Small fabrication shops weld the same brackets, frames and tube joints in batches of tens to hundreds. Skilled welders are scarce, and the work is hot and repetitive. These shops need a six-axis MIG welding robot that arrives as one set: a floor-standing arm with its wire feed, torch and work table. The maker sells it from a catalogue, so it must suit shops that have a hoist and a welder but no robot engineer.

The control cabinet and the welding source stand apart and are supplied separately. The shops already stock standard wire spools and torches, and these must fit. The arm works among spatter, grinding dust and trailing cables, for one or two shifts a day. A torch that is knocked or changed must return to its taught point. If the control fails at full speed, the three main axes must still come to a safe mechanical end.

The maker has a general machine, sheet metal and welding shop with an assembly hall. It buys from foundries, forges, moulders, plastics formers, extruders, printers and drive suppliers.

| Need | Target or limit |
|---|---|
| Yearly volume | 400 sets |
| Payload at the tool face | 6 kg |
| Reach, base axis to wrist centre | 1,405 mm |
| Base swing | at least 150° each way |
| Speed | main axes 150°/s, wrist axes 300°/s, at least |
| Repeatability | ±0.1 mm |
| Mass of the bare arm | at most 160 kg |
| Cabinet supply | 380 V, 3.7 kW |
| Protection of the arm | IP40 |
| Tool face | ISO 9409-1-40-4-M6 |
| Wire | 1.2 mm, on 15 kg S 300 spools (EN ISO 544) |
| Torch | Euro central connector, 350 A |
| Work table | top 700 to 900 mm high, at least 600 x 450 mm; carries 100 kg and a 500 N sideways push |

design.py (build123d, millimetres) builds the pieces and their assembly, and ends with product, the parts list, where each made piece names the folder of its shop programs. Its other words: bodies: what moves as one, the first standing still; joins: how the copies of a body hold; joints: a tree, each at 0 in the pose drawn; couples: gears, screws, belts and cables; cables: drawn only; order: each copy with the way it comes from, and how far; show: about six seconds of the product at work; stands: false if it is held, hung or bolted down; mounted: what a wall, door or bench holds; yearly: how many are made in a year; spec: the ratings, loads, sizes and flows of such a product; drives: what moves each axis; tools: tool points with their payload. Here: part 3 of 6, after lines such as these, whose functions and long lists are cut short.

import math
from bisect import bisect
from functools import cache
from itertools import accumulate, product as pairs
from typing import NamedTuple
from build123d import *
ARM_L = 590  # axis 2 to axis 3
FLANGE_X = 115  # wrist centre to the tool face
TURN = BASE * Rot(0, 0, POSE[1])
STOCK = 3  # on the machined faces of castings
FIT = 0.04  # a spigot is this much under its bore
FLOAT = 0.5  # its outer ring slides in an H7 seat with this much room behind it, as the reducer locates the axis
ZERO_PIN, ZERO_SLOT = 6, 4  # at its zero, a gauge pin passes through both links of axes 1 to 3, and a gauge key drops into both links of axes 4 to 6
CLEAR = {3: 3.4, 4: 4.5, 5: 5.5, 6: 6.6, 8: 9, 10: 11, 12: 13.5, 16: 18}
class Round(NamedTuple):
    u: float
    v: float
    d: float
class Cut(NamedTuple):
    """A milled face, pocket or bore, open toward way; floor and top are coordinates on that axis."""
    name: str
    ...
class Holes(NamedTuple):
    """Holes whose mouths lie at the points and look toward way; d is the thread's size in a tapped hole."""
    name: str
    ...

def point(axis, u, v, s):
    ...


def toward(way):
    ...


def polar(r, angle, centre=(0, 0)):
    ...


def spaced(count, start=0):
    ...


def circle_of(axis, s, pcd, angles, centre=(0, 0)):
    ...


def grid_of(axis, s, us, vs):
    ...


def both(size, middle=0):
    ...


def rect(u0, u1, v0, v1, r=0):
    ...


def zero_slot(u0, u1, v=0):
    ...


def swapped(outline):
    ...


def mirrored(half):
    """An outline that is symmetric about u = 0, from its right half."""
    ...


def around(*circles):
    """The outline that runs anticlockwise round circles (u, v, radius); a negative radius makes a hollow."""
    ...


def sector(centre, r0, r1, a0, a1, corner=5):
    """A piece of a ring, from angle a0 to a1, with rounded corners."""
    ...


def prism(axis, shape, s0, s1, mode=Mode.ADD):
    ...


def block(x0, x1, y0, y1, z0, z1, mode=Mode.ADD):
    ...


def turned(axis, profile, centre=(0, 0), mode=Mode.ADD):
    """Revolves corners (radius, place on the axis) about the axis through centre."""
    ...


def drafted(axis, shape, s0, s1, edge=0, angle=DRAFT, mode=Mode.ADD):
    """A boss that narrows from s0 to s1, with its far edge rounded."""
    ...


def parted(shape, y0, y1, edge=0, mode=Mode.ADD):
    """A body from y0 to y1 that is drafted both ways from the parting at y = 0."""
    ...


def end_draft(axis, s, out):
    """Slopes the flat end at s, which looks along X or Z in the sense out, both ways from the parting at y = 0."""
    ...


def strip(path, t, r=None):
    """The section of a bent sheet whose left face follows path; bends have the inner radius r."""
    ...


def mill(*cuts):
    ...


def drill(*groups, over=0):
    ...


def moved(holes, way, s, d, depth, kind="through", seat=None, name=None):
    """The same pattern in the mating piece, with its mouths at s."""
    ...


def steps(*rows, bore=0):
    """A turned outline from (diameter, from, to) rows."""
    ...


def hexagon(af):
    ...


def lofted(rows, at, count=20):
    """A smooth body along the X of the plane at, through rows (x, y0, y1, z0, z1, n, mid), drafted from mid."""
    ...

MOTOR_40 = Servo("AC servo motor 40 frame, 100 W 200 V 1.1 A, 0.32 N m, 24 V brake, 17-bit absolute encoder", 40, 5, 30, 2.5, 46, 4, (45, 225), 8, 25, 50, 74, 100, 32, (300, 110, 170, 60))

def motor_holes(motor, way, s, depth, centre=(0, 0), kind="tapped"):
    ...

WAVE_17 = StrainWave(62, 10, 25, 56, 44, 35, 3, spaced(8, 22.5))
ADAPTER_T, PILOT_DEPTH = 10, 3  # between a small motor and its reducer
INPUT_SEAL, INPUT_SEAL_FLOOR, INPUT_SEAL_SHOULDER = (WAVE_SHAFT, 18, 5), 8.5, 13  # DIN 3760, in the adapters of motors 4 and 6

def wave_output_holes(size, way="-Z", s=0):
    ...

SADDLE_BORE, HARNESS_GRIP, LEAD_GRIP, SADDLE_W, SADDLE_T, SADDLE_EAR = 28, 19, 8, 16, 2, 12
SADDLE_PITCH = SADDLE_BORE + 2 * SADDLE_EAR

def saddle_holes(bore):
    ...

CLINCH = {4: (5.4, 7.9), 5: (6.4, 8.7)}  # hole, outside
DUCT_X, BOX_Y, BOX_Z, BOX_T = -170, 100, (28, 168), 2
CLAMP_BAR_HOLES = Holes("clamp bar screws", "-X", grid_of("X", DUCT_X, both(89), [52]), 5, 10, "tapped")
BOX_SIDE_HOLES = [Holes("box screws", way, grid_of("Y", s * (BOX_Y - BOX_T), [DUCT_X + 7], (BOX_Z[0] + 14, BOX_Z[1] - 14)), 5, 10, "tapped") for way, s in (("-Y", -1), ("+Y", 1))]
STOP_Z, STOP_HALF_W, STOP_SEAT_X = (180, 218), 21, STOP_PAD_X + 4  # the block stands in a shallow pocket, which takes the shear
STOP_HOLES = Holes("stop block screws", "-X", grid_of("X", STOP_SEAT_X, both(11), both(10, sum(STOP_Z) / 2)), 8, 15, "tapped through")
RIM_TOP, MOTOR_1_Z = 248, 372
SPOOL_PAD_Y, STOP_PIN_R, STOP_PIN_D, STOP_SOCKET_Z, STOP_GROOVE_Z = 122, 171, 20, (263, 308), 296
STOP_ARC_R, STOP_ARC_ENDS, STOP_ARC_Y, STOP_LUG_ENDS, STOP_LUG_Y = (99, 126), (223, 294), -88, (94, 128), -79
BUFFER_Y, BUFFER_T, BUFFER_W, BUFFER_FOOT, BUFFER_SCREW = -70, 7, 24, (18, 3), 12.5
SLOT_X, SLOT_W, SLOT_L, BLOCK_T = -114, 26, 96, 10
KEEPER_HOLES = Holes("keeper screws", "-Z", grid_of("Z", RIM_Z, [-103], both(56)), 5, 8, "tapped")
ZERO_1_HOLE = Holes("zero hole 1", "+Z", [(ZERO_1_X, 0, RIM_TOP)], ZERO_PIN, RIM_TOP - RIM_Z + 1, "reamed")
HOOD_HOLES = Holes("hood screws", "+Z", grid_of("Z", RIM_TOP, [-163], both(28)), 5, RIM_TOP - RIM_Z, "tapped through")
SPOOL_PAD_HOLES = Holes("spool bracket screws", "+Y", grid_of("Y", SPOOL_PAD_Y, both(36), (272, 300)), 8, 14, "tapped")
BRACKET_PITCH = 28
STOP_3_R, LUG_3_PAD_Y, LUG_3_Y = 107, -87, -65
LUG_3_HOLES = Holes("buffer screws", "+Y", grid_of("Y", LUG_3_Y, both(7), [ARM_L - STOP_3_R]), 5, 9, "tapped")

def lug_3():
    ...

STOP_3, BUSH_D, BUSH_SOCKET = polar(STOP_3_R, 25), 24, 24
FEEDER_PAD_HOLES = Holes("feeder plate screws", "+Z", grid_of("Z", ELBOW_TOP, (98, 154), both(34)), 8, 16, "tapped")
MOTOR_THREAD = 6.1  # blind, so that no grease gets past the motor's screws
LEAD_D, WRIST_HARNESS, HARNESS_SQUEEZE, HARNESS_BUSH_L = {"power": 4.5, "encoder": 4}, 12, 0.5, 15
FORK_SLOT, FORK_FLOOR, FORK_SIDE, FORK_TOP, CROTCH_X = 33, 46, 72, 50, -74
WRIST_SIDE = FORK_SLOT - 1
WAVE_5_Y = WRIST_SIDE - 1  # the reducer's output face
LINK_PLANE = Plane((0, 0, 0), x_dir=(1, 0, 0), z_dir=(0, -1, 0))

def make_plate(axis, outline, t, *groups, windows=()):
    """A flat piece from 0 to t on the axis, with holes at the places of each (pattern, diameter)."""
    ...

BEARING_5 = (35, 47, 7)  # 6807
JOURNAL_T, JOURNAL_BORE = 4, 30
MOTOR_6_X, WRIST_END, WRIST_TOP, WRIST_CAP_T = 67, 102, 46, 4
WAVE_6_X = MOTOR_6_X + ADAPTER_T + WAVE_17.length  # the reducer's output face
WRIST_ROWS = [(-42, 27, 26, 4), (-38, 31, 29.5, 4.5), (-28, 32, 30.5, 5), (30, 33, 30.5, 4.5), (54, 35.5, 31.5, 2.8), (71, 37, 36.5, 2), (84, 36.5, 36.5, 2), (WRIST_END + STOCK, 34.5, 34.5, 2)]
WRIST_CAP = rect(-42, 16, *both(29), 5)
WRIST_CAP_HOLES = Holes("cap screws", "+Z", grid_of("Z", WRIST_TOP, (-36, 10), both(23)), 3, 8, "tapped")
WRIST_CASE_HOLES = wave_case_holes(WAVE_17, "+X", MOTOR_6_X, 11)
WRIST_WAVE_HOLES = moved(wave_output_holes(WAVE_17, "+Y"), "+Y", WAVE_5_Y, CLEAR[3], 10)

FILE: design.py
WRIST_WAVE_SEATS = moved(WRIST_WAVE_HOLES, "-Y", 21, 6, 4.5, "spot")
# The lead guide lines the journal and turns with the wrist, by two ears behind the bearing. A slit bush in it grips the leads of motor 6, so that their plugs bear no load
SHOULDER_5_D, SHOULDER_5_Y, GUIDE_FLOOR = 43.5, BEARING_5[2] + FLOAT - WRIST_SIDE, -21
GUIDE_D, GUIDE_BORE, GUIDE_END, GUIDE_PLAY, GUIDE_EAR, GUIDE_EAR_Z = JOURNAL_BORE - 1.4, 25, -FORK_FLOOR - JOURNAL_T - 1, 0.3, 7, both(19.8)
LEAD_BUSH_Y, LEAD_BUSH_AT = (-41, -33), {"power": (3, 7.5), "encoder": (-3, 7.5)}
WRIST_CUTS = [
    *(Cut("side", way, Round(0, 0, 66), s * WRIST_SIDE, s * (WRIST_SIDE + STOCK + 1)) for way, s in (("-Y", -1), ("+Y", 1))),
    Cut("output seat", "+Y", Round(0, 0, WAVE_17.hub), WAVE_5_Y, WRIST_SIDE, fit=True),
    Cut("bearing seat 5", "-Y", Round(0, 0, BEARING_5[1]), SHOULDER_5_Y, -WRIST_SIDE, fit=True, lead=-WRIST_SIDE),
    Cut("bearing shoulder 5", "-Y", Round(0, 0, SHOULDER_5_D), GUIDE_FLOOR, SHOULDER_5_Y),
    *(Cut("notch for the lead guide", "-Y", Round(0, z, GUIDE_EAR), GUIDE_FLOOR, SHOULDER_5_Y) for z in GUIDE_EAR_Z),
    Cut("cap face", "+Z", rect(-54, 28, *both(40), 11), WRIST_TOP, WRIST_TOP + 6),
    Cut("nose", "+X", Round(0, 0, 78), WRIST_END, WRIST_END + STOCK + 4, cored=52),
    Cut("reducer seat 6", "+X", Round(0, 0, WAVE_17.d), MOTOR_6_X, WRIST_END, fit=True, lead=WRIST_END, cored=42),
    Cut("zero slot 5", "+Z", swapped(zero_slot(WRIST_SIDE - 8, WRIST_SIDE + 2)), WRIST_TOP - 4, WRIST_TOP),
    Cut("zero slot 6", "+X", zero_slot(27, 39), WRIST_END - 1.5, WRIST_END),
]
WRIST_HOLES = [WRIST_CAP_HOLES, WRIST_CASE_HOLES, WRIST_WAVE_HOLES, WRIST_WAVE_SEATS]


@cache
def wrist_body():
    with BuildPart() as body:
        add(lofted([(x, -high, high, -wide, wide, n, 0) for x, high, wide, n in WRIST_ROWS], LINK_PLANE, 24))
        end_draft("X", WRIST_ROWS[0][0], -1)
        end_draft("X", WRIST_ROWS[-1][0], 1)
        parted([(-43.5, 8, 4), (34, 8, 4), (17.5, 38, 12), (17.5, WRIST_TOP + STOCK + 1, 2), (-43.5, WRIST_TOP + STOCK + 1, 2)], -29.5, 29.5, edge=1.5)
        parted(Round(0, 0, 60), -WRIST_SIDE - STOCK, WRIST_SIDE + STOCK)
    return body.part


@cache
def wrist_rooms():
    with BuildPart() as rooms:
        prism("X", rect(*both(22.5), *both(22.5), 8), -36, MOTOR_6_X + 4)
        turned("X", steps((WAVE_17.d - 5, MOTOR_6_X + STOCK, WRIST_END + 6)))
        prism("Z", rect(-31, 5, *both(18), 6), 15, WRIST_TOP + 8)
    return rooms.part


def make_wrist_housing():
    with BuildPart() as housing:
        add(wrist_body())
        add(wrist_rooms(), mode=Mode.SUBTRACT)
        mill(*WRIST_CUTS)
        drill(*WRIST_HOLES)
    return housing.part


def make_lead_guide():
    """Both mouths are rounded; only its ears come near the bearing, at the outer ring."""
    r, bore, back, seat = GUIDE_D / 2, GUIDE_BORE / 2, SHOULDER_5_Y + 0.5, LEAD_BUSH_Y[1]
    with BuildPart() as guide:
        turned("Y", [(bore, GUIDE_END, 1), (r, GUIDE_END, 0.5), (r, back), ((SHOULDER_5_D - GUIDE_PLAY) / 2, back), ((SHOULDER_5_D - GUIDE_PLAY) / 2, GUIDE_FLOOR), (bore + 5, GUIDE_FLOOR), (bore, back, 3),
                     (bore, seat + 2), (bore - 0.8, seat + 1), (bore - 0.8, seat), (bore, seat)])
        for z in GUIDE_EAR_Z:
            ear = prism("Y", Round(0, z, GUIDE_EAR - GUIDE_PLAY), SHOULDER_5_Y - 0.2, GUIDE_FLOOR, Mode.PRIVATE)
            add(ear - turned("Y", steps((SHOULDER_5_D - GUIDE_PLAY, -WRIST_SIDE, back), (GUIDE_BORE + 12, back, 0)), mode=Mode.PRIVATE))
    return guide.part


def make_lead_bush():
    """Slit from its rim to each hole."""
    length = LEAD_BUSH_Y[1] - LEAD_BUSH_Y[0]
    with BuildPart() as bush:
        drafted("Z", Round(0, 0, GUIDE_BORE + 0.6), 0, length, edge=0.5, angle=1)
        for kind, (x, y) in LEAD_BUSH_AT.items():
            prism("Z", Round(x, y, LEAD_D[kind] - HARNESS_SQUEEZE), 0, length, Mode.SUBTRACT)
            block(*both(GROMMET_SLIT / 2, x), y, GUIDE_BORE, 0, length, Mode.SUBTRACT)
    return bush.part


def make_wrist_cap():
    return make_plate("Z", WRIST_CAP, WRIST_CAP_T, (WRIST_CAP_HOLES, CLEAR[3]))


ADAPTER_OUTSIDE = [(30.5, MOTOR_6_X), ((WAVE_17.d - FIT) / 2, MOTOR_6_X + 0.5), ((WAVE_17.d - FIT) / 2, MOTOR_6_X + ADAPTER_T)]
ADAPTER_INSIDE = [(MOTOR_40.pilot / 2 + 0.4, MOTOR_6_X), (MOTOR_40.pilot / 2, MOTOR_6_X + 0.4), (MOTOR_40.pilot / 2, MOTOR_6_X + PILOT_DEPTH), (INPUT_SEAL[1] / 2 + 0.4, MOTOR_6_X + PILOT_DEPTH), (INPUT_SEAL[1] / 2, MOTOR_6_X + PILOT_DEPTH + 0.4),
                  (INPUT_SEAL[1] / 2, MOTOR_6_X + INPUT_SEAL_FLOOR), (INPUT_SEAL_SHOULDER / 2, MOTOR_6_X + INPUT_SEAL_FLOOR), (INPUT_SEAL_SHOULDER / 2, MOTOR_6_X + ADAPTER_T)]
ADAPTER_HOLES = [moved(WRIST_CASE_HOLES, "-X", MOTOR_6_X, CLEAR[3], ADAPTER_T), motor_holes(MOTOR_40, "-X", MOTOR_6_X, MOTOR_THREAD)]


def make_motor_ring():
    with BuildPart() as ring:
        turned("X", ADAPTER_OUTSIDE + ADAPTER_INSIDE[::-1])
        drill(*ADAPTER_HOLES)
    return ring.part


# ---------------------------------------------------------------- Tool flange, ISO 9409-1-40-4-M6: its face is x = 0
FLANGE_BACK = WAVE_6_X - FLANGE_X
FLANGE_D, FLANGE_RECESS, FLANGE_PCD = 50, 25, 40
FLANGE_OUTSIDE = [(FLANGE_D / 2 - 0.3, FLANGE_BACK - 1), (FLANGE_D / 2 - 0.01, FLANGE_BACK - 0.7), (FLANGE_D / 2 - 0.01, -0.5), (FLANGE_D / 2 - 0.5, 0)]
FLANGE_INSIDE = [(WAVE_17.hub / 2, FLANGE_BACK - 1), (WAVE_17.hub / 2, FLANGE_BACK), (8, FLANGE_BACK), (8, -6), (FLANGE_RECESS / 2, -6), (FLANGE_RECESS / 2, -0.5), (FLANGE_RECESS / 2 + 0.5, 0)]
FLANGE_TOOL_HOLES = Holes("tool screws", "+X", circle_of("X", 0, FLANGE_PCD, spaced(4, 45)), 6, 8.5, "tapped")
FLANGE_WAVE_HOLES = moved(wave_output_holes(WAVE_17, "+X"), "+X", 0, CLEAR[3], -FLANGE_BACK, seat=(6, 7))
DOWEL_6, DOWEL_6_L = 6, 12
FLANGE_DOWEL = Holes("tool dowel", "+X", circle_of("X", 0, FLANGE_PCD, [90]), DOWEL_6, DOWEL_6_L / 2 + 0.5, "reamed")
FLANGE_ZERO = Cut("zero slot 6", "+X", zero_slot(21.5, 30), -8, 0)


def make_tool_flange():
    with BuildPart() as flange:
        turned("X", FLANGE_OUTSIDE + FLANGE_INSIDE[::-1])
        mill(FLANGE_ZERO)
        drill(FLANGE_TOOL_HOLES, FLANGE_WAVE_HOLES, FLANGE_DOWEL)
    return flange.part


# ---------------------------------------------------------------- Stops, connector box, hood and brackets
STOP_NOSE_X = -178
STOP_BLOCK = rect(*both(STOP_HALF_W - FIT / 2), STOP_Z[0] + FIT / 2, STOP_Z[1] - FIT / 2, 6)
STOP_BLOCK_HOLES = moved(STOP_HOLES, "-X", STOP_NOSE_X, CLEAR[8], STOP_SEAT_X - STOP_NOSE_X, seat=(14, 9))
STOP_TOP_HOLE = Holes("top screw", "+Z", [(-160, 0, STOP_Z[1] - FIT / 2)], 5, 10, "tapped")
# Axis 1 stop: a solid pin in a deep socket meets the block with its rubber sleeve, 3 degrees past the range.
# In a runaway the pin bends over its free 50 mm at 13 to 18 kN, takes the 310 J in 21 mm, and is then renewed.
STOP_PIN_END, SLEEVE_L = 190, 27
PIN_R = (STOP_PIN_D - FIT) / 2
STOP_PIN = [(PIN_R - 1, STOP_PIN_END), (PIN_R, STOP_PIN_END + 1), (PIN_R, STOP_GROOVE_Z - 7), (PIN_R - 1.5, STOP_GROOVE_Z - 3.5), (PIN_R - 1.5, STOP_GROOVE_Z + 3.5), (PIN_R, STOP_GROOVE_Z + 7),
            (PIN_R, STOP_SOCKET_Z[1] - 1), (PIN_R - 1, STOP_SOCKET_Z[1])]
SLEEVE_PROFILE = [(STOP_PIN_D / 2 - 0.4, 0), (15, 0), (14.5, SLEEVE_L, 1.5), (STOP_PIN_D / 2 - 0.4, SLEEVE_L)]
BUSH_L, BUSH_GRIP, BUSH_R = BUSH_SOCKET + 28, 42, (BUSH_D - FIT) / 2
BUSH_OUTSIDE = [(BUSH_R - 0.5, 0), (BUSH_R, 0.5), (BUSH_R, BUSH_L - 1), (BUSH_R - 1, BUSH_L)]
BUSH_INSIDE = [(CLEAR[8] / 2, 0), (CLEAR[8] / 2, BUSH_GRIP), (7, BUSH_GRIP), (7, BUSH_L - 0.4), (7.4, BUSH_L)]
# The elbow's buffer takes the 63 J of a runaway in 23 mm at 8 kN; the links are clear for 26 mm.
ELBOW_BUFFER, ELBOW_BUFFER_ROOF = sector((0, 0), *both(19, STOP_3_R), *both(36.6, -90)), 4
ELBOW_BUFFER_PLACE = Plane((0, LUG_3_Y + ELBOW_BUFFER_ROOF, ARM_L), x_dir=(1, 0, 0), z_dir=(0, -1, 0)).location


def make_stop_block():
    with BuildPart() as stop:
        prism("X", STOP_BLOCK, STOP_SEAT_X, STOP_NOSE_X)
        drill(STOP_BLOCK_HOLES, STOP_TOP_HOLE)
    return stop.part


def make_stop_bush():
    with BuildPart() as bush:
        turned("Z", BUSH_OUTSIDE + BUSH_INSIDE[::-1])
    return bush.part


def make_stop_pin():
    """A set screw in its groove keeps it from dropping."""
    with BuildPart() as pin:
        turned("Z", [(0, STOP_PIN_END), *STOP_PIN, (0, STOP_SOCKET_Z[1])])
    return pin.part


def make_elbow_buffer():
    """Its roof's outer face is z = 0."""
    high = LUG_3_Y + ELBOW_BUFFER_ROOF - LUG_3_PAD_Y
    with BuildPart() as buffer:
        drafted("Z", ELBOW_BUFFER, 0, high)
        add((ELBOW_BUFFER_PLACE.inverse() * lug_3()).split(Plane.XY.offset(ELBOW_BUFFER_ROOF)), mode=Mode.SUBTRACT)
        drill(Holes("screws", "-Z", [(x, -STOP_3_R, 0) for x, _, _ in LUG_3_HOLES.at], CLEAR[5], ELBOW_BUFFER_ROOF))
    return buffer.part


def make_stop_buffer():
    """Its back, x = 0, lies on an end of the stop arc; the lug passes over its foot and screw."""
    (long, thick), high = BUFFER_FOOT, BUFFER_Y - STOP_ARC_Y
    with BuildPart() as buffer:
        prism("Y", [(0, 0), (long, 0), (long, thick, 0.5), (BUFFER_T, thick, 0.5), (BUFFER_T, high, 1), (0, high)], *both(BUFFER_W / 2))
        prism("Z", Round(BUFFER_SCREW, 0, CLEAR[5]), 0, thick, Mode.SUBTRACT)
    return buffer.part


def make_stop_sleeve():
    with BuildPart() as sleeve:
        turned("Z", SLEEVE_PROFILE)
    return sleeve.part


BOX_X, PANEL_T = (-247, DUCT_X + 13.5), 4
BOX_MID = sum(BOX_Z) / 2
PANEL_HOLES = Holes("panel screws", "-X", grid_of("X", BOX_X[0], both(88), both(59, BOX_MID)), CLINCH[4][0], BOX_T)
BOX_TIE_HOLES = [Holes("tie screws", side.way, [(BOX_X[0] + 14, toward(side.way).Y * BOX_Y, z) for _, _, z in side.at], CLINCH[4][0], BOX_T) for side in BOX_SIDE_HOLES]
CONNECTOR_Y = both(40)
CONNECTOR_SCREWS = both(16), both(41.5)  # size 10 B housing
CONNECTOR_HOLES = Holes("connector screws", "-X", [(BOX_X[0] - PANEL_T, y + u, BOX_MID + v) for y in CONNECTOR_Y for u, v in pairs(*CONNECTOR_SCREWS)], 4, PANEL_T, "tapped through")
BOARD_AT, BOARD_L, BOARD_W, BOARD_T, SPACER_L = (-202, 0, BOX_Z[0] + BOX_T), 150, 52, 1.6, 10
BOARD_HOLES = Holes("board screws", "+Z", grid_of("Z", BOARD_T, both(BOARD_L / 2 - 5), both(BOARD_W / 2 - 6)), 3.2, BOARD_T)
PLUG_ROW, INLET_X, PLUG_X = 12, -49, range(-21, 60, 16)  # the encoder plugs on the board
BOARD_OUTLINE = rect(*both(BOARD_L / 2), *both(BOARD_W / 2), 2)
CELL_AT = (34, -12)  # the plus pin of the plug for the cell
BOARD_PLACE = Pos(*BOARD_AT) * Pos(0, 0, SPACER_L) * Rot(0, 0, 90)

STANDOFF_THREAD = Holes("screws", "+Z", [(0, 0, SPACER_L)], 3, SPACER_L, "tapped through")
STANDOFF_HOLES = Holes("board standoffs", "-Z", [(BOARD_AT[0] - y, x, BOX_Z[0]) for x, y, _ in BOARD_HOLES.at], CLEAR[3], BOX_T)
# The encoders' cell lies in a panel holder in the box's left wall, and is changed from outside with the 5 V on
CELL_D, CELL_L, HOLDER_M, HOLDER_THREAD, HOLDER_NUT_H, CELL_FLOOR = 14.3, 50.3, 22, 10, 4, -48
CELL_CAP_M, CELL_CAP_Z = 18, (-4, 3)
CELL_HOLE = Holes("cell holder", "+Y", [(-205, BOX_Y, 142)], HOLDER_M + 0.4, BOX_T)
INSERT, INSERT_H = (27, 52), 14  # the socket insert that enters the pin insert's shroud


def make_connector_box():
    (x0, x1), (z0, z1), bend = BOX_X, BOX_Z, 2 * BOX_T
    with BuildPart() as box:
        prism("Z", strip([(x1, -BOX_Y), (x0, -BOX_Y), (x0, BOX_Y), (x1, BOX_Y)], BOX_T), z0 + bend + 1, z1 - bend - 1)
        prism("Y", strip([(x1, z0), (x0, z0), (x0, z1), (x1, z1)], BOX_T), *both(BOX_Y - bend - 1))
        for side in (-1, 1):
            block(x0 + bend + 1, x1, *sorted((side * BOX_Y, side * (BOX_Y - BOX_T))), z0 + BOX_T + 0.4, z1 - BOX_T - 0.4)
        for z in (z0, z1 - BOX_T):
            block(x0 + bend + 1, x1, *both(BOX_Y), z, z + BOX_T)
        prism("X", rect(*both(76), *both(50, BOX_MID), 6), x0, x0 + BOX_T, Mode.SUBTRACT)
        drill(PANEL_HOLES, STANDOFF_HOLES, CELL_HOLE, *BOX_TIE_HOLES, *(moved(h, h.way, toward(h.way).Y * BOX_Y, CLEAR[5], BOX_T) for h in BOX_SIDE_HOLES))
    return box.part


def make_corner_seal():
    """A bead of seam sealant over a bend relief, in the inside corner of the box at the origin."""
    with BuildPart() as bead:
        block(0, 20, 0, 20, 0, 20)
        fillet(bead.faces().sort_by(Axis.X)[0].edges(), BOX_T)
        prism("X", [(0, 0), (10, 0), (0, 10)], 0, 7, Mode.INTERSECT)
    return bead.part


def make_cell_holder():
    with BuildPart() as holder:
        turned("Z", steps((19, CELL_FLOOR - 3, -HOLDER_THREAD), (HOLDER_M, -HOLDER_THREAD, 0), (28, 0, CELL_CAP_Z[1])))
        turned("Z", steps((CELL_D + 0.6, CELL_FLOOR, CELL_CAP_Z[0] - 2), (CELL_CAP_M, CELL_CAP_Z[0] - 2, CELL_CAP_Z[1])), mode=Mode.SUBTRACT)
    return holder.part


def make_cell_cap():
    with BuildPart() as cap:
        turned("Z", steps((CELL_CAP_M, *CELL_CAP_Z), (22, CELL_CAP_Z[1], 11)))
        turned("Z", steps((CELL_D + 0.6, CELL_CAP_Z[0], CELL_FLOOR + CELL_L)), mode=Mode.SUBTRACT)
        block(*both(1), *both(11), 9, 11, Mode.SUBTRACT)
    return cap.part


def make_encoder_cell():
    with BuildPart() as cell:
        turned("Z", steps((CELL_D, 0, CELL_L - 1.2), (5.1, CELL_L - 1.2, CELL_L)))
    return cell.part


def make_connector_panel():
    windows = [rect(*both(17.5, y), *both(32.5, BOX_MID), 2) for y in CONNECTOR_Y]
    return make_plate("X", rect(*both(BOX_Y - 2), BOX_Z[0] + 2, BOX_Z[1] - 2, 3), PANEL_T, (PANEL_HOLES, CLEAR[4]), (CONNECTOR_HOLES, 4), windows=windows)


def insert_half(power, sockets):
    """The sockets are in the power hood and in the encoder housing, so that neither hood mates with the other's housing."""
    play = 0 if sockets else 0.2
    prism("X", rect(*both(INSERT[0] / 2 + play), *both(INSERT[1] / 2 + play), 2), -28, -28 + (INSERT_H if power else -INSERT_H), Mode.ADD if sockets else Mode.SUBTRACT)
    prism("X", Round(10 if power else -10, 31, 4 + 2 * play), -28, -28 + (INSERT_H if power else -INSERT_H) / 2, Mode.ADD if sockets else Mode.SUBTRACT)  # coding pin and its bush


def make_connector_housing(power=False):
    """Bulkhead housing with its insert and two locking levers; the panel's face is x = 0."""
    with BuildPart() as housing:
        prism("X", rect(*both(21.5), *both(46.5), 4), 0, -4)
        prism("X", rect(*both(19), *both(35.5), 4), -4, -28)
        prism("X", rect(*both(16.5), *both(28.5), 1), 0, 18)
        for end in (-1, 1):
            prism("Y", [(-10, end * 20, 4), (-10, end * 36, 3), (-24, end * 37.5, 2), (-27.5, end * 35), (-27.5, end * 26), (-20, end * 18, 4)], -22, 22)
            prism("Y", [(-17, end * 36), (-27, end * 49, 1), (-31, end * 48, 1), (-24, end * 36)], -11, 11)
            prism("Y", Round(-15, end * 24, 7), -24, 24)
        insert_half(power, sockets=not power)
        drill(Holes("screws", "-X", grid_of("X", -4, *CONNECTOR_SCREWS), CLEAR[4], 4))
    return housing.part


GLAND_X, GLAND_Z = -86, (-30, -56)


def make_connector_hood(power=False):
    with BuildPart() as hood:
        prism("Y", [(-28, -35), (-28, 35), (-48, 35, 3), (-108, 27, 3), (-108, GLAND_Z[0], 3), (-42, GLAND_Z[0]), (-42, -35)], *both(21.5))
        chamfer([e for face in hood.faces().filter_by(Axis.Y) for e in face.edges() if e.center().X < -43], 1.5)
        prism("X", rect(*both(22.5), *both(34), 1), -32, -42)  # collar
        for z in both(22):  # pins for the levers
            prism("Y", Round(-37, z, 5), *both(26))
        insert_half(power, sockets=power)
    return hood.part


def make_connector_gland():
    with BuildPart() as gland:
        prism("Z", [(GLAND_X + u, v) for u, v in hexagon(27)], GLAND_Z[0], GLAND_Z[0] - 5)
        prism("Z", [(GLAND_X + u, v) for u, v in hexagon(27)], GLAND_Z[0] - 9, GLAND_Z[1] + 5)
        turned("Z", [(0, GLAND_Z[0]), (12.5, GLAND_Z[0]), (12.5, GLAND_Z[1], 4), (0, GLAND_Z[1])], (GLAND_X, 0))
    return gland.part


def make_battery_board():
    return make_plate("Z", BOARD_OUTLINE, BOARD_T, (BOARD_HOLES, BOARD_HOLES.d))


SHEET_T = 2
HOOD_X, HOOD_Y, HOOD_TOP = -152, 42, 295


def make_cable_hood():
    foot = RIM_TOP + SHEET_T
    with BuildPart() as hood:
        prism("Y", strip([(HOOD_X - 20, foot), (HOOD_X, foot), (HOOD_X, HOOD_TOP), (-113, HOOD_TOP)], SHEET_T), -HOOD_Y, HOOD_Y - 1)
        prism("Z", strip([(HOOD_X, 0), (HOOD_X, HOOD_Y + 4), (-106, HOOD_Y + 4)], SHEET_T), foot + 5, HOOD_TOP - 6)
        drill(moved(HOOD_HOLES, "+Z", foot, CLEAR[5], SHEET_T), moved(ZERO_1_HOLE, "+Z", HOOD_TOP, ZERO_PIN + 1, SHEET_T))
    return hood.part


BRACKET_H, BRACKET_REACH = 16, 30
BRACKET_FOOT_HOLES = Holes("foot screws", "+Z", grid_of("Z", SHEET_T, [0], both(BRACKET_PITCH / 2)), CLEAR[5], SHEET_T)
BRACKET_SADDLE_HOLES = Holes("clinch nuts", "-Z", grid_of("Z", BRACKET_H - SHEET_T, [BRACKET_REACH], both(SADDLE_PITCH / 2)), CLINCH[5][0], SHEET_T)


def make_conduit_bracket():
    with BuildPart() as bracket:
        prism("Y", strip([(-8, SHEET_T), (10, SHEET_T), (10, BRACKET_H), (BRACKET_REACH + 11, BRACKET_H)], SHEET_T), *both(34))
        drill(BRACKET_FOOT_HOLES, BRACKET_SADDLE_HOLES)
    return bracket.part


# Strain relief of both harnesses: a bar with two saddles in the base, and in the turntable a slit rubber block between two ledges and a screwed keeper.
# The harnesses go down through the turntable with their bare contacts first, and the block is closed round them before it is pressed in.
# They pass it at a slant, so that they level out under the hood and in the drum with bends of three diameters' radius.
SHELF_X, SHELF_Z, HARNESS_Y, BLOCK_Y, HARNESS_SLANT = DUCT_X + 14, 62, (44, -20), (15.5, -15.5), 45
GROMMET_BLOCK, GROMMET_SLIT = rect(*both(SLOT_W / 2 + 0.4), *both(SLOT_L / 2 + 0.4), 11.4), 1
SHELF_HOLES = Holes("clinch nuts", "-Z", [(SHELF_X, y + at[1], SHELF_Z - SHEET_T) for y in HARNESS_Y for at in saddle_holes(HARNESS_GRIP).at], CLINCH[5][0], SHEET_T)


def make_clamp_bar():
    back, low = DUCT_X - SHEET_T, SHELF_Z - 17
    with BuildPart() as bar:
        prism("Y", strip([(back, low), (back, SHELF_Z), (SHELF_X + 10, SHELF_Z)], SHEET_T), *both(78))
        block(back, DUCT_X, *both(96), low, SHELF_Z - 2 * SHEET_T - 1)
        drill(SHELF_HOLES, moved(CLAMP_BAR_HOLES, "-X", back, CLEAR[5], SHEET_T))
    return bar.part


def make_harness_grommet():
    with BuildPart() as grommet:
        prism("Z", GROMMET_BLOCK, 0, BLOCK_T)
        with Locations([Pos(0, y, BLOCK_T / 2) * Rot(HARNESS_SLANT, 0, 0) for y in BLOCK_Y]):
            Cylinder(HARNESS_GRIP / 2, SLOT_L / 2, mode=Mode.SUBTRACT)
        for y in BLOCK_Y:
            block(*both(GROMMET_SLIT / 2), *sorted((y, math.copysign(SLOT_L, y))), 0, BLOCK_T, Mode.SUBTRACT)
    return grommet.part


def make_grommet_keeper():
    """Open toward the rim, so that it slips in round the harnesses."""
    outline = [(-96, -63, 3), (-96, 63, 3), (-110, 63, 3), (-120, 39, 2), (-102, 39, 8), (-102, -28, 8), (-123, -28, 2), (-110, -63, 3)]
    return make_plate("Z", outline, SHEET_T, (KEEPER_HOLES, CLEAR[5]))


# ---------------------------------------------------------------- Wire feeder, in the elbow's frame
FEEDER_X, FEEDER_Y, FEEDER_Z, FEEDER_BEVEL = (105, 405), (-76, 86), (199, 400), 26
FEEDER_PLATE_T, FOOT_H, CASE_T, COVER_T, SEAM_Y, WALL_Y = 6, 20, 1.5, 1.2, 12, -10
WIRE_LINE = (20, 260)
FEEDER_FOOT_HOLES = Holes("feet", "-Z", grid_of("Z", FEEDER_Z[0], (126, 386), (-64, 70)), CLEAR[5], CASE_T)
FEEDER_PLATE = [(28, -48, 8), (84, -48, 10), (102, -75, 8), (142, -75, 8), (154, -60, 10), (356, -60, 10), (368, -75, 8), (408, -75, 6), (408, -44, 6), (372, -30, 12), (372, 40, 12), (408, 54, 6), (408, 83, 6), (368, 83, 8), (356, 70, 10), (152, 70, 10), (140, 83, 8), (102, 83, 8), (84, 58, 10), (28, 58, 8)]
PERFORATION = Holes("tie holes", "+Z", grid_of("Z", 0, range(180, 341, 20), (-48, 58)) + grid_of("Z", 0, (42, 64), range(-35, 46, 20)), 6, FEEDER_PLATE_T)
# A perforated rail for cable ties on each long edge of the plate: the right one stands up, the left one hangs down.
RAIL_X, RAIL_H, RAIL_T, RAIL_Y = (160, 346), 19, 1.5, (-60, 70)
RAIL_TIE_HOLES = Holes("tie holes", "+Z", grid_of("Z", RAIL_T, range(RAIL_X[0] + 9, RAIL_X[1], 12), [9]), 5, RAIL_T)
RAIL_SCREW_HOLES = Holes("rail screws", "+Z", grid_of("Z", RAIL_T, (170, 210, 330), [0]), CLEAR[3], RAIL_T)
PLATE_EDGE_HOLES = [Holes("rail screws", way, [(x, y, FEEDER_PLATE_T / 2) for x, _, _ in RAIL_SCREW_HOLES.at], 3, 6, "tapped") for way, y in zip(("-Y", "+Y"), RAIL_Y)]
CASE_BONDING_HOLE = Holes("bonding screw", "-X", [(FEEDER_X[0], -58, 301)], CLINCH[4][0], CASE_T)
COVER_SCREW_X, COVER_SCREW_Z = (156, 356), 211
CHASSIS_Y = FEEDER_Y[0] + COVER_T, FEEDER_Y[1] - COVER_T
CHASSIS_SIDE_HOLES = Holes("cover screws", "-Y", grid_of("Y", CHASSIS_Y[0], COVER_SCREW_X, [COVER_SCREW_Z]), CLINCH[4][0], CASE_T)
WALL_END_HOLES = [Holes("end screws", way, grid_of("X", x, [-21], (246, 301)), CLINCH[4][0], CASE_T) for way, x in (("-X", FEEDER_X[0] + CASE_T), ("+X", FEEDER_X[1] - CASE_T))]
# The lid opens by hand, for threading the wire: two friction hinges on the top seam, and a quarter-turn latch whose cam goes behind the chassis' flange
HINGE_L, HINGE_W, HINGE_T, HINGE_RISE, HINGE_PITCH, HINGE_ROW, LID_OPENS = 40, 17, 2, 4.5, 24, 10, 120
HINGE_SCREW_X = [x for middle in COVER_SCREW_X for x in both(HINGE_PITCH / 2, middle)]
WALL_TOP_HOLES = Holes("hinge screws", "+Z", grid_of("Z", FEEDER_Z[1] - COVER_T, HINGE_SCREW_X, [SEAM_Y - HINGE_ROW]), CLINCH[4][0], CASE_T)
LID_HOLES = Holes("hinge screws", "+Z", grid_of("Z", FEEDER_Z[1], HINGE_SCREW_X, [SEAM_Y + HINGE_ROW]), CLINCH[4][0], COVER_T)
LATCH_Z, LATCH_M, LATCH_AF, LATCH_L, LATCH_NUT_H, LATCH_SQUARE, CAM_T = 240, 16, 14, 8, 3, 7, 2
LATCH_THREAD = Holes("cam screw", "-Z", [(0, 0, -LATCH_L - CAM_T)], 5, 10, "tapped")
FITTING_M, FITTING_HOLE, FITTING_SHANK = 16, 16.4, 20
LINER_D, LINER_T, LINER_HOLE = 32, 2, 22  # the insulating bush and washer of a live fitting
STUD_AF, STUD_SUNK = 24, 4  # the current stud's hexagon is sunk in a bush whose square neck stands in a square hole, so that it can't turn
EURO_D, EURO_SHANK, EURO_FLANGE, EURO_BODY, EURO_NOSE, EURO_BACK = 40, 12, 8, 30, (33, 22), -40  # Euro central adaptor, M33 x 2 at the torch
EURO_RIM, EURO_PCD, EURO_ANGLES, EURO_FLAT = 70, 58, spaced(4, 45), -12  # four screws hold its flange, and a flat keys the brass body in the flange
EURO_HOLES = Holes("torch socket screws", "+X", circle_of("X", FEEDER_X[1], EURO_PCD, EURO_ANGLES, WIRE_LINE), CLINCH[4][0], CASE_T)
EURO_TERMINALS = {"wire": (0, 0, 6, 18), "gas": (-10, 0, 6, 12), "pin 1": (10, -2, 2, 6), "pin 2": (10, 2, 2, 6)}  # on its back: place, diameter, length
EURO_LUG = (0, -21, -66)  # the mouth of its current lug
REAR_FITTINGS = {"wire": WIRE_LINE, "control": (-50, 268), "power": (-44, 224), "gas": (46, 226)}
CONTROL_FLANGE, CONTROL_FLANGE_T, CONTROL_PITCH = 36, 2.5, 26
CONTROL_HOLES = Holes("socket screws", "-X", grid_of("X", FEEDER_X[0], *(both(CONTROL_PITCH / 2, at) for at in REAR_FITTINGS["control"])), CLINCH[4][0], CASE_T)
DRIVE_X, DRIVE_Y = 255, WALL_Y + CASE_T
DRIVE_HOLES = Holes("feed drive screws", "+Y", grid_of("Y", WALL_Y, both(11, DRIVE_X), both(33, WIRE_LINE[1])), 5, 12, "tapped")
VALVE_AT = (180, 56)
VALVE_HOLES = Holes("valve screws", "-Z", grid_of("Z", FEEDER_Z[0] + CASE_T, both(12, VALVE_AT[0]), [VALVE_AT[1]]), 4, 9, "tapped")
LOUVRE_L, LOUVRE_W, LOUVRE_H = 60, 11, 4
LOUVRES = list(pairs((176, 255, 334), (229, 250, 330, 351)))


def make_feeder_plate():
    with BuildPart() as plate:
        prism("Z", FEEDER_PLATE, 0, FEEDER_PLATE_T)
        drill(*(moved(holes, "+Z", FEEDER_PLATE_T, d, FEEDER_PLATE_T) for holes, d in ((FEEDER_PAD_HOLES, CLEAR[8]), (FEEDER_FOOT_HOLES, CLEAR[5]), (PERFORATION, PERFORATION.d))))
        drill(*PLATE_EDGE_HOLES)
    return plate.part


def make_tie_rail():
    """Its screws lie on y = 0."""
    with BuildPart() as rail:
        prism("Z", rect(*RAIL_X, -4, RAIL_H - 4, 2), 0, RAIL_T)
        drill(RAIL_TIE_HOLES, RAIL_SCREW_HOLES)
    return rail.part


def square_neck(centre=(0, 0), play=0):
    return rect(*both(LINER_HOLE / 2 - play, centre[0]), *both(LINER_HOLE / 2 - play, centre[1]), 3)


def make_feeder_chassis():
    (x0, x1), (y0, y1), (z0, z1), bend = FEEDER_X, CHASSIS_Y, FEEDER_Z, 2 * CASE_T + 1
    top, eaves = z1 - COVER_T - 0.4, z1 - FEEDER_BEVEL - 1.5
    gable = [(y0 + 0.4, z0 + bend), (y1 - 0.9, z0 + bend), (y1 - 0.9, eaves), (y1 - FEEDER_BEVEL + 0.4, top), (y0 + FEEDER_BEVEL - 0.4, top), (y0 + 0.4, eaves)]
    with BuildPart() as chassis:
        prism("Y", strip([(x1, eaves), (x1, z0), (x0, z0), (x0, eaves)], CASE_T), y0 + bend, y1 - bend)
        prism("X", strip([(y1, z0 + 20), (y1, z0), (y0, z0), (y0, z0 + 20)], CASE_T), x0 + bend, x1 - bend)
        for x in (x0, x1 - CASE_T):
            prism("X", gable, x, x + CASE_T)
        drill(FEEDER_FOOT_HOLES, CHASSIS_SIDE_HOLES, moved(VALVE_HOLES, "-Z", z0, CLEAR[4], CASE_T))
        drill(*(moved(h, h.way, x, CLEAR[4], CASE_T) for h, x in zip(WALL_END_HOLES, FEEDER_X)))
        drill(*(Holes(name, "-X", [(x0, *at)], FITTING_HOLE, CASE_T) for name, at in REAR_FITTINGS.items() if name != "power"))
        prism("X", square_neck(REAR_FITTINGS["power"]), x0, x0 + CASE_T, Mode.SUBTRACT)
        drill(CONTROL_HOLES, EURO_HOLES, CASE_BONDING_HOLE, Holes("torch socket", "+X", [(x1, *WIRE_LINE)], EURO_D + 0.4, CASE_T))
    return chassis.part


LEAD_WINDOW = rect(125, 190, 206, 240, 8)


def make_feeder_wall():
    x0, x1, top, face = FEEDER_X[0] + CASE_T, FEEDER_X[1] - CASE_T, FEEDER_Z[1] - COVER_T, WALL_Y + CASE_T
    with BuildPart() as wall:
        prism("X", strip([(WALL_Y, FEEDER_Z[0] + CASE_T + 0.5), (WALL_Y, top), (SEAM_Y - 1, top)], CASE_T), x0 + 5, x1 - 5)
        prism("Z", strip([(x0, face - 22), (x0, face), (x1, face), (x1, face - 22)], CASE_T), 238, 360)
        for window in (Round(DRIVE_X, WIRE_LINE[1] - 15, 20), LEAD_WINDOW):
            prism("Y", window, WALL_Y, face, Mode.SUBTRACT)
        drill(*WALL_END_HOLES, WALL_TOP_HOLES, moved(DRIVE_HOLES, "+Y", face, CLEAR[5], CASE_T))
    return wall.part


def louvre(x, z, sunk):
    """A hood that opens downward, on the cover's outer face or sunk behind it."""
    face, (low, high) = FEEDER_Y[0] + sunk, both(LOUVRE_W / 2, z)
    ramp = prism("X", [(face, low), (face, high), (face - LOUVRE_H, low)], *both(LOUVRE_L / 2, x), Mode.PRIVATE)
    return ramp & prism("Z", [(x + side * (LOUVRE_L / 2 - rise), face - rise) for side, rise in ((-1, 0), (1, 0), (1, LOUVRE_H), (-1, LOUVRE_H))], low, high, Mode.PRIVATE)


def make_feeder_cover():
    y, (z0, z1) = FEEDER_Y[0], FEEDER_Z
    with BuildPart() as cover:
        prism("X", strip([(y, z0 + 1), (y, z1 - FEEDER_BEVEL), (y + FEEDER_BEVEL, z1), (SEAM_Y - 0.2, z1)], COVER_T), *FEEDER_X)
        add([louvre(x, z, 0) for x, z in LOUVRES])
        add([louvre(x, z, COVER_T) for x, z in LOUVRES], mode=Mode.SUBTRACT)
        drill(moved(CHASSIS_SIDE_HOLES, "-Y", y, CLEAR[4], COVER_T), moved(WALL_TOP_HOLES, "+Z", z1, CLEAR[4], COVER_T))
    return cover.part


def make_feeder_lid():
    y, (z0, z1), seam, skirt = FEEDER_Y[1], FEEDER_Z, SEAM_Y + 0.2, 298
    x0, x1 = FEEDER_X[0] - COVER_T - 0.2, FEEDER_X[1] + COVER_T + 0.2
    with BuildPart() as lid:
        prism("X", strip([(seam, z1), (y - FEEDER_BEVEL, z1), (y, z1 - FEEDER_BEVEL), (y, z0 + 1)], COVER_T), x0 + 4, x1 - 4)
        prism("Z", strip([(x0, seam), (x0, y), (x1, y), (x1, seam)], COVER_T), skirt, z1 - FEEDER_BEVEL - 3)
        for x in (x0, x1 - COVER_T):
            prism("X", [(seam, skirt), (y - 4, skirt), (y - 4, z1 - FEEDER_BEVEL + 3), (y - FEEDER_BEVEL - 1, z1), (seam, z1)], x, x + COVER_T)
        drill(LID_HOLES)
        hole = prism("Y", Round(DRIVE_X, LATCH_Z, LATCH_M + 0.3), y, y - COVER_T, Mode.PRIVATE)
        add(hole & block(*both(LATCH_AF / 2 + 0.15, DRIVE_X), y - COVER_T, y, z0, z1, Mode.PRIVATE), mode=Mode.SUBTRACT)
    return lid.part


def make_hinge_leaf(moving):
    """The pin lies along x. The fixed leaf has the outer knuckles, the pin, and two heels that the other meets when it is open."""
    side, low, top, r, middle = 1 if moving else -1, -HINGE_RISE, HINGE_T - HINGE_RISE, HINGE_RISE - 0.5, HINGE_L / 5
    with BuildPart() as leaf:
        prism("Z", rect(*both(HINGE_L / 2), *sorted((side * (r + 0.5), side * HINGE_W)), 1), low, top)
        for x0, x1 in [both(middle - 0.1)] if moving else [(-HINGE_L / 2, -middle), (middle, HINGE_L / 2)]:
            turned("X", steps((2 * r, x0, x1)))
            prism("X", [(0, 0), (side * 2, low), (side * 6, low), (side * 6, top)], x0, x1)
        turned("X", steps((r + 0.1 * moving, *both(HINGE_L / 2))), mode=Mode.SUBTRACT if moving else Mode.ADD)
        if not moving:
            heel = [polar(v, LID_OPENS + 90, polar(u, LID_OPENS)) for u, v in ((2, top), (7, top), (7, 0), (2, 3))]
            for end in (-1, 1):
                prism("X", heel, end * (HINGE_L / 2 - 3.5), end * (HINGE_L / 2 - 1))
        drill(Holes("screws", "+Z", grid_of("Z", top, both(HINGE_PITCH / 2), [side * HINGE_ROW]), CLEAR[4], HINGE_T))
    return leaf.part


def make_latch_housing():
    """The lid's outer face is z = 0; the wing's quadrant turns in the half-round recess."""
    with BuildPart() as housing:
        turned("Z", steps((LATCH_M, 0.1 - LATCH_L, 0)))
        block(*both(LATCH_M), *both(LATCH_AF / 2), -LATCH_L, 0, Mode.INTERSECT)
        turned("Z", steps((22, 0, 3)))
        turned("Z", steps((10, -LATCH_L, 3)), mode=Mode.SUBTRACT)
        prism("Z", [(-8, 0), (8, 0), (8, 8, 8), (-8, 8, 8)], 1, 3, Mode.SUBTRACT)
    return housing.part


def make_latch_wing():
    with BuildPart() as wing:
        turned("Z", steps((9.9, -LATCH_L, 3), (20, 3, 5)))
        prism("Z", [(0, 0), (7.8, 0), (7.8, 7.8, 7.8), (0, 7.8)], 1.2, 3)
        prism("Y", [(-9, 5), (9, 5), (17, 10, 3), (17, 19, 4), (-17, 19, 4), (-17, 10, 3)], *both(2))
        prism("Z", rect(*both(LATCH_SQUARE / 2), *both(LATCH_SQUARE / 2), 2), -LATCH_L, 0.1 - LATCH_L - CAM_T)
        drill(LATCH_THREAD)
    return wing.part


def make_latch_cam():
    """Cranked out to the flange's inner face, with a ramp on either edge."""
    grip = -COVER_T - CASE_T
    with BuildPart() as cam:
        prism("Y", strip([(-31, grip), (-19, grip), (-14, -LATCH_L), (7, -LATCH_L)], CAM_T, 1), *both(7))
        prism("X", mirrored([(7, -LATCH_L - CAM_T), (7, grip - 1), (3, grip)]), -31, 7, Mode.INTERSECT)
        prism("Z", rect(*both(LATCH_SQUARE / 2 + 0.05), *both(LATCH_SQUARE / 2 + 0.05), 2), -LATCH_L, -LATCH_L - CAM_T, Mode.SUBTRACT)
    return cam.part


FOOT_THREADS = [Holes("", way, [(0, 0, z)], 5, 9, "tapped through") for way, z in (("-Z", 0), ("+Z", FOOT_H))]


def make_insulator():
    with BuildPart() as foot:
        turned("Z", [(0, 0), (9, 0), (10, 1), (10, FOOT_H - 1), (9, FOOT_H), (0, FOOT_H)])
        drill(*FOOT_THREADS)
    return foot.part


DRIVE_PLATE_T, DRIVE_L, ROLL_D, ROLL_X = 22, 160, 30, both(36, DRIVE_X)


def make_feed_plate():
    """The four-roll mechanism: plate, grooved rolls, wire guides, pressure arms and their knobs."""
    face, (y, z) = DRIVE_Y + DRIVE_PLATE_T, WIRE_LINE
    with BuildPart() as plate:
        prism("Y", rect(*both(DRIVE_L / 2, DRIVE_X), *both(42, z), 8), DRIVE_Y, face)
        for side, x in zip((-1, 1), ROLL_X):
            block(*both(8, DRIVE_X + side * (DRIVE_L / 2 - 10)), face, y + 8, *both(9, z))
            prism("Y", rect(*both(18, x + side * 6), z + 32, z + 42, 4), face, y + 12)
            turned("Z", steps((8, z + 42, z + 56), (20, z + 56, z + 84)), (x + side * 16, y + 2))
        for centre in pairs(ROLL_X, both(ROLL_D / 2, z)):
            r = ROLL_D / 2 - 0.1
            turned("Y", [(0, face), (r, face), (r, y - 0.7), (r - 0.7, y), (r, y + 0.7), (r, y + 6), (6, y + 6), (6, y + 11, 1), (0, y + 11)], centre)
        drill(moved(DRIVE_HOLES, "+Y", face, CLEAR[5], DRIVE_PLATE_T))
    return plate.part


FEED_MOTOR_AT = (-42, WIRE_LINE[1] + 18)


def make_feed_motor():
    with BuildPart() as motor:
        prism("Y", rect(*both(34, DRIVE_X), *both(42, WIRE_LINE[1]), 10), WALL_Y, -62)
        prism("Y", Round(DRIVE_X, WIRE_LINE[1] - 15, 18), WALL_Y, DRIVE_Y)
        turned("X", [(0, DRIVE_X + 30), (28, DRIVE_X + 30), (28, DRIVE_X + 125, 6), (0, DRIVE_X + 125)], FEED_MOTOR_AT)
        drill(DRIVE_HOLES)
    return motor.part


VALVE_PORT_Z = FEEDER_Z[0] + 18


def make_gas_valve():
    with BuildPart() as valve:
        (x, y), z = VALVE_AT, FEEDER_Z[0] + CASE_T
        prism("Z", rect(*both(18, x), *both(12, y), 2), z, z + 24)
        turned("Z", steps((26, z + 24, z + 54), (10, z + 54, z + 60)), VALVE_AT)
        turned("X", steps((8, x - 30, x + 30)), (y, VALVE_PORT_Z))
        drill(VALVE_HOLES)
    return valve.part


def make_fitting(*rows, af=0, bore=0):
    """A bulkhead fitting with an M16 x 1.5 shank toward -z, and its body in (diameter, from, to) rows."""
    with BuildPart() as fitting:
        turned("Z", steps((FITTING_M, -FITTING_SHANK, 0), *rows))
        if af:
            prism("Z", hexagon(af), *rows[0][1:])
        if bore:
            turned("Z", steps((bore, -FITTING_SHANK, rows[-1][2])), mode=Mode.SUBTRACT)
    return fitting.part


FITTINGS = {
    "wire": ((24, 0, 12), (30, 12, 40), (22, 40, 56)),
    "control": ((26, 0, 6), (22, 6, 14), (26, 14, 28), (16, 28, 40)),
    "power": ((22, 0, 18), (16, 18, 28), (22, 28, 40)),
    "gas": ((19, 0, 8), (14, 8, 22), (17, 22, 32), (10, 32, 44)),
    "spool": ((19, 0, 14), (12, 14, 30), (20, 30, 44)),
}
TORCH_NUT = (66, 88)


def make_control_socket():
    with BuildPart() as socket:
        add(make_fitting(*FITTINGS["control"]))
        prism("Z", rect(*both(CONTROL_FLANGE / 2), *both(CONTROL_FLANGE / 2), 4), 0, CONTROL_FLANGE_T)
        drill(Holes("screws", "+Z", grid_of("Z", CONTROL_FLANGE_T, both(CONTROL_PITCH / 2), both(CONTROL_PITCH / 2)), CLEAR[4], CONTROL_FLANGE_T))
    return socket.part


def make_insulating_bush():
    with BuildPart() as bush:
        turned("Z", steps((LINER_HOLE - 0.3, 0.1 - CASE_T, 0), (LINER_D, 0, LINER_T), bore=FITTING_M + 0.2))
    return bush.part


def make_keyed_bush():
    with BuildPart() as bush:
        prism("Z", square_neck(play=0.15), 0.1 - CASE_T, 0)
        turned("Z", steps((LINER_D, 0, LINER_T + STUD_SUNK)))
        prism("Z", hexagon(STUD_AF + 0.2), LINER_T, LINER_T + STUD_SUNK, Mode.SUBTRACT)
        turned("Z", steps((FITTING_M + 0.2, -CASE_T, LINER_T)), mode=Mode.SUBTRACT)
    return bush.part


def euro_core():
    """The brass body's shank: the flange is moulded into its groove, and round the flat that keys it and takes the lug."""
    with BuildPart(mode=Mode.PRIVATE) as core:
        turned("Z", steps((EURO_BODY, EURO_BACK, -EURO_SHANK / 2), (EURO_BODY - 3, -EURO_SHANK / 2, 0), (EURO_BODY, 0, EURO_FLANGE)))
        block(*both(EURO_BODY / 2), -EURO_BODY / 2, EURO_FLAT, EURO_BACK, EURO_FLANGE, Mode.SUBTRACT)
    return core.part


def make_torch_socket():
    """The insulating flange."""
    with BuildPart() as socket:
        turned("Z", steps((EURO_D, -EURO_SHANK, 0), (EURO_RIM, 0, EURO_FLANGE)))
        add(euro_core(), mode=Mode.SUBTRACT)
        drill(Holes("screws", "+Z", circle_of("Z", EURO_FLANGE, EURO_PCD, EURO_ANGLES), CLEAR[4], EURO_FLANGE))
    return socket.part


def make_torch_socket_body():
    """The brass body, with its wire guide tube, gas nipple and two signal pins."""
    with BuildPart() as body:
        add(euro_core())
        turned("Z", steps((EURO_NOSE[0], EURO_FLANGE, EURO_NOSE[1])))
        for x, y, d, length in EURO_TERMINALS.values():
            prism("Z", Round(x, y, d), EURO_BACK, EURO_BACK - length)
            if d > 4:
                prism("Z", Round(x, y, 4), EURO_NOSE[1], EURO_BACK - length, Mode.SUBTRACT)
    return body.part


def make_torch_socket_lug():
    """The 50 mm2 cable lug, drawn in one with the head of its M8 bolt"""
    x, y, mouth = EURO_LUG
    with BuildPart() as lug:
        prism("Y", rect(*both(9), EURO_BACK - 10, -EURO_SHANK - 6, 4), EURO_FLAT, -16)
        prism("Z", Round(x, y, 14), EURO_BACK - 2, mouth)
        prism("Y", [(u, v + EURO_BACK + 12) for u, v in hexagon(13)], -16, -21)
    return lug.part


def make_torch_plug_body():
    with BuildPart() as plug:
        turned("Z", steps((42, EURO_FLANGE, 28), (36, 28, TORCH_NUT[0]), bore=4))
        turned("Z", steps((EURO_NOSE[0], EURO_FLANGE, EURO_NOSE[1])), mode=Mode.SUBTRACT)
    return plug.part


def make_torch_nut():
    with BuildPart() as nut:
        turned("Z", [(0, TORCH_NUT[0]), (20, TORCH_NUT[0], 2), (20, TORCH_NUT[1], 2), (0, TORCH_NUT[1])])
    return nut.part


# ---------------------------------------------------------------- Spool, in the turntable's frame
SPOOL_AT, SPOUT_ANGLE = (-46, 395), 42
SPOOL_PLATE_T, ARM_STRIP_T, SPINDLE_FLANGE, SHELL_DEPTH, SHELL_T = 6, 6, 12, 62, 2
SPOOL_Y = SPOOL_PAD_Y + SPOOL_PLATE_T + SPINDLE_FLANGE + SHELL_DEPTH  # its middle plane
SPOOL_PLANE = Plane((SPOOL_AT[0], SPOOL_Y, SPOOL_AT[1]), x_dir=point("Y", *polar(1, 180 - SPOUT_ANGLE), 0), z_dir=(0, 1, 0))
SPOOL = TURN * SPOOL_PLANE.location  # x along the spout, z along the spindle
SHELL_R, SHELL_LIP, SPOUT_W, SPOUT_END = 160, 5, 64, 168
BEAD_R, BEAD_W, BEAD_H = 122, 10, 3  # the ring that stiffens each shell
OUTLET_AT, OUTLET_L, OUTLET_W, OUTLET_REACH = (-38, -94), 302, 40, 68
OUTLET = SPOOL * Pos(*OUTLET_AT, SPOOL_PAD_Y - SPOOL_Y)
OUTLET_HOLES = Holes("outlet arm screws", "-Z", grid_of("Z", -ARM_STRIP_T, (44, 68), both(10)), CLEAR[5], ARM_STRIP_T)
SPINDLE_BACK = -SHELL_DEPTH - SPINDLE_FLANGE
SPINDLE_HOLES = Holes("spindle screws", "-Z", circle_of("Z", SPINDLE_BACK, 58, spaced(4, 45)), 6, SPINDLE_FLANGE, "tapped through")
SHELL_HOLES = Holes("shell screws", "+Z", circle_of("Z", -SHELL_DEPTH, 58, spaced(4)), 5, SPINDLE_FLANGE, "tapped through")
KNOB_HOLE = Holes("knob", "+Z", [(0, 0, SHELL_DEPTH - SHELL_T)], 8, 18, "tapped")
SPOOL_D, SPOOL_W, SPOOL_BORE = 300, 103, 50.5  # EN ISO 544 S 300, at its widest and with its smallest bore; the covers also clear its largest diameter, 305
HUB_D, DRIVE_PIN_R, DRIVE_PIN_HOLE = SPOOL_BORE - 0.3, 44.5, 10  # the nut runs down the hub's thread onto narrower spools
SPOOL_PLATE = [(-105, 256, 6), (52, 256, 6), (52, 440, 6), (12, 480, 6), (-100, 480, 6), (-147, 440, 6), (-147, 296, 6)]
SPARE_HOLES = Holes("spare holes", "+Y", [point("Y", *polar(r, a, SPOOL_AT), 0) for r, a in ((90, 145), (90, 158), (90, 171), (74, 151), (74, 164), (74, 177))], 6, SPOOL_PLATE_T)


def carried(holes, place):
    """Holes of another piece's frame, along y in the turntable's."""
    return holes._replace(at=[tuple((TURN.inverse() * place * Pos(at)).position) for at in holes.at])


SPOOL_PLATE_TAPS = moved(carried(OUTLET_HOLES, OUTLET), "-Y", 0, 5, SPOOL_PLATE_T, "tapped through")


def make_spool_plate():
    return make_plate("Y", SPOOL_PLATE, SPOOL_PLATE_T, (SPOOL_PAD_HOLES, CLEAR[8]), (SPOOL_PLATE_TAPS, 5), (carried(SPINDLE_HOLES, SPOOL), CLEAR[6]), (SPARE_HOLES, SPARE_HOLES.d))


def make_outlet_arm():
    with BuildPart() as arm:
        prism("Y", strip([(0, 0), (OUTLET_L, 0), (OUTLET_L, OUTLET_REACH + 22)], ARM_STRIP_T, 10), *both(OUTLET_W / 2))
        drill(OUTLET_HOLES, Holes("outlet", "+X", [(OUTLET_L + ARM_STRIP_T, 0, OUTLET_REACH)], LINER_HOLE, ARM_STRIP_T))
    return arm.part


def shell_outline(grow):
    """The spool's drum and its spout, which runs on past its trimmed mouth."""
    r, far, small = SHELL_R + grow, SPOUT_END + 40, 20 + grow
    throat = SPOUT_W - SHELL_R + 26
    return around((0, 0, r), (far, 20 - SHELL_R, small), (far, SPOUT_W - SHELL_R - 20, small), (math.sqrt((SHELL_R + 26.1) ** 2 - throat ** 2), throat, grow - 26))


def shell_form(grow, mode=Mode.ADD):
    drafted("Z", shell_outline(grow), 0, SHELL_DEPTH + grow, edge=13 + grow, angle=3, mode=mode)
    top, half = SHELL_DEPTH + BEAD_H + grow, BEAD_W / 2 + grow * math.tan(math.radians(15))
    run = (BEAD_H + 1) / math.tan(math.radians(30))
    turned("Z", [(BEAD_R - half - run, top - BEAD_H - 1), (BEAD_R + half + run, top - BEAD_H - 1), (BEAD_R + half, top), (BEAD_R - half, top)], mode=mode)


def make_spool_shell(*holes):
    with BuildPart() as shell:
        shell_form(0)
        prism("Z", shell_outline(SHELL_LIP), 0, SHELL_T)
        fillet(shell.faces().filter_by(Axis.Z).group_by(Axis.Z)[1][0].inner_wires()[0].edges(), 1.5)  # the sheet's bend into the lip
        shell_form(-SHELL_T, Mode.SUBTRACT)
        split(bisect_by=Plane.YZ.offset(SPOUT_END), keep=Keep.BOTTOM)
        drill(*holes)
    return shell.part
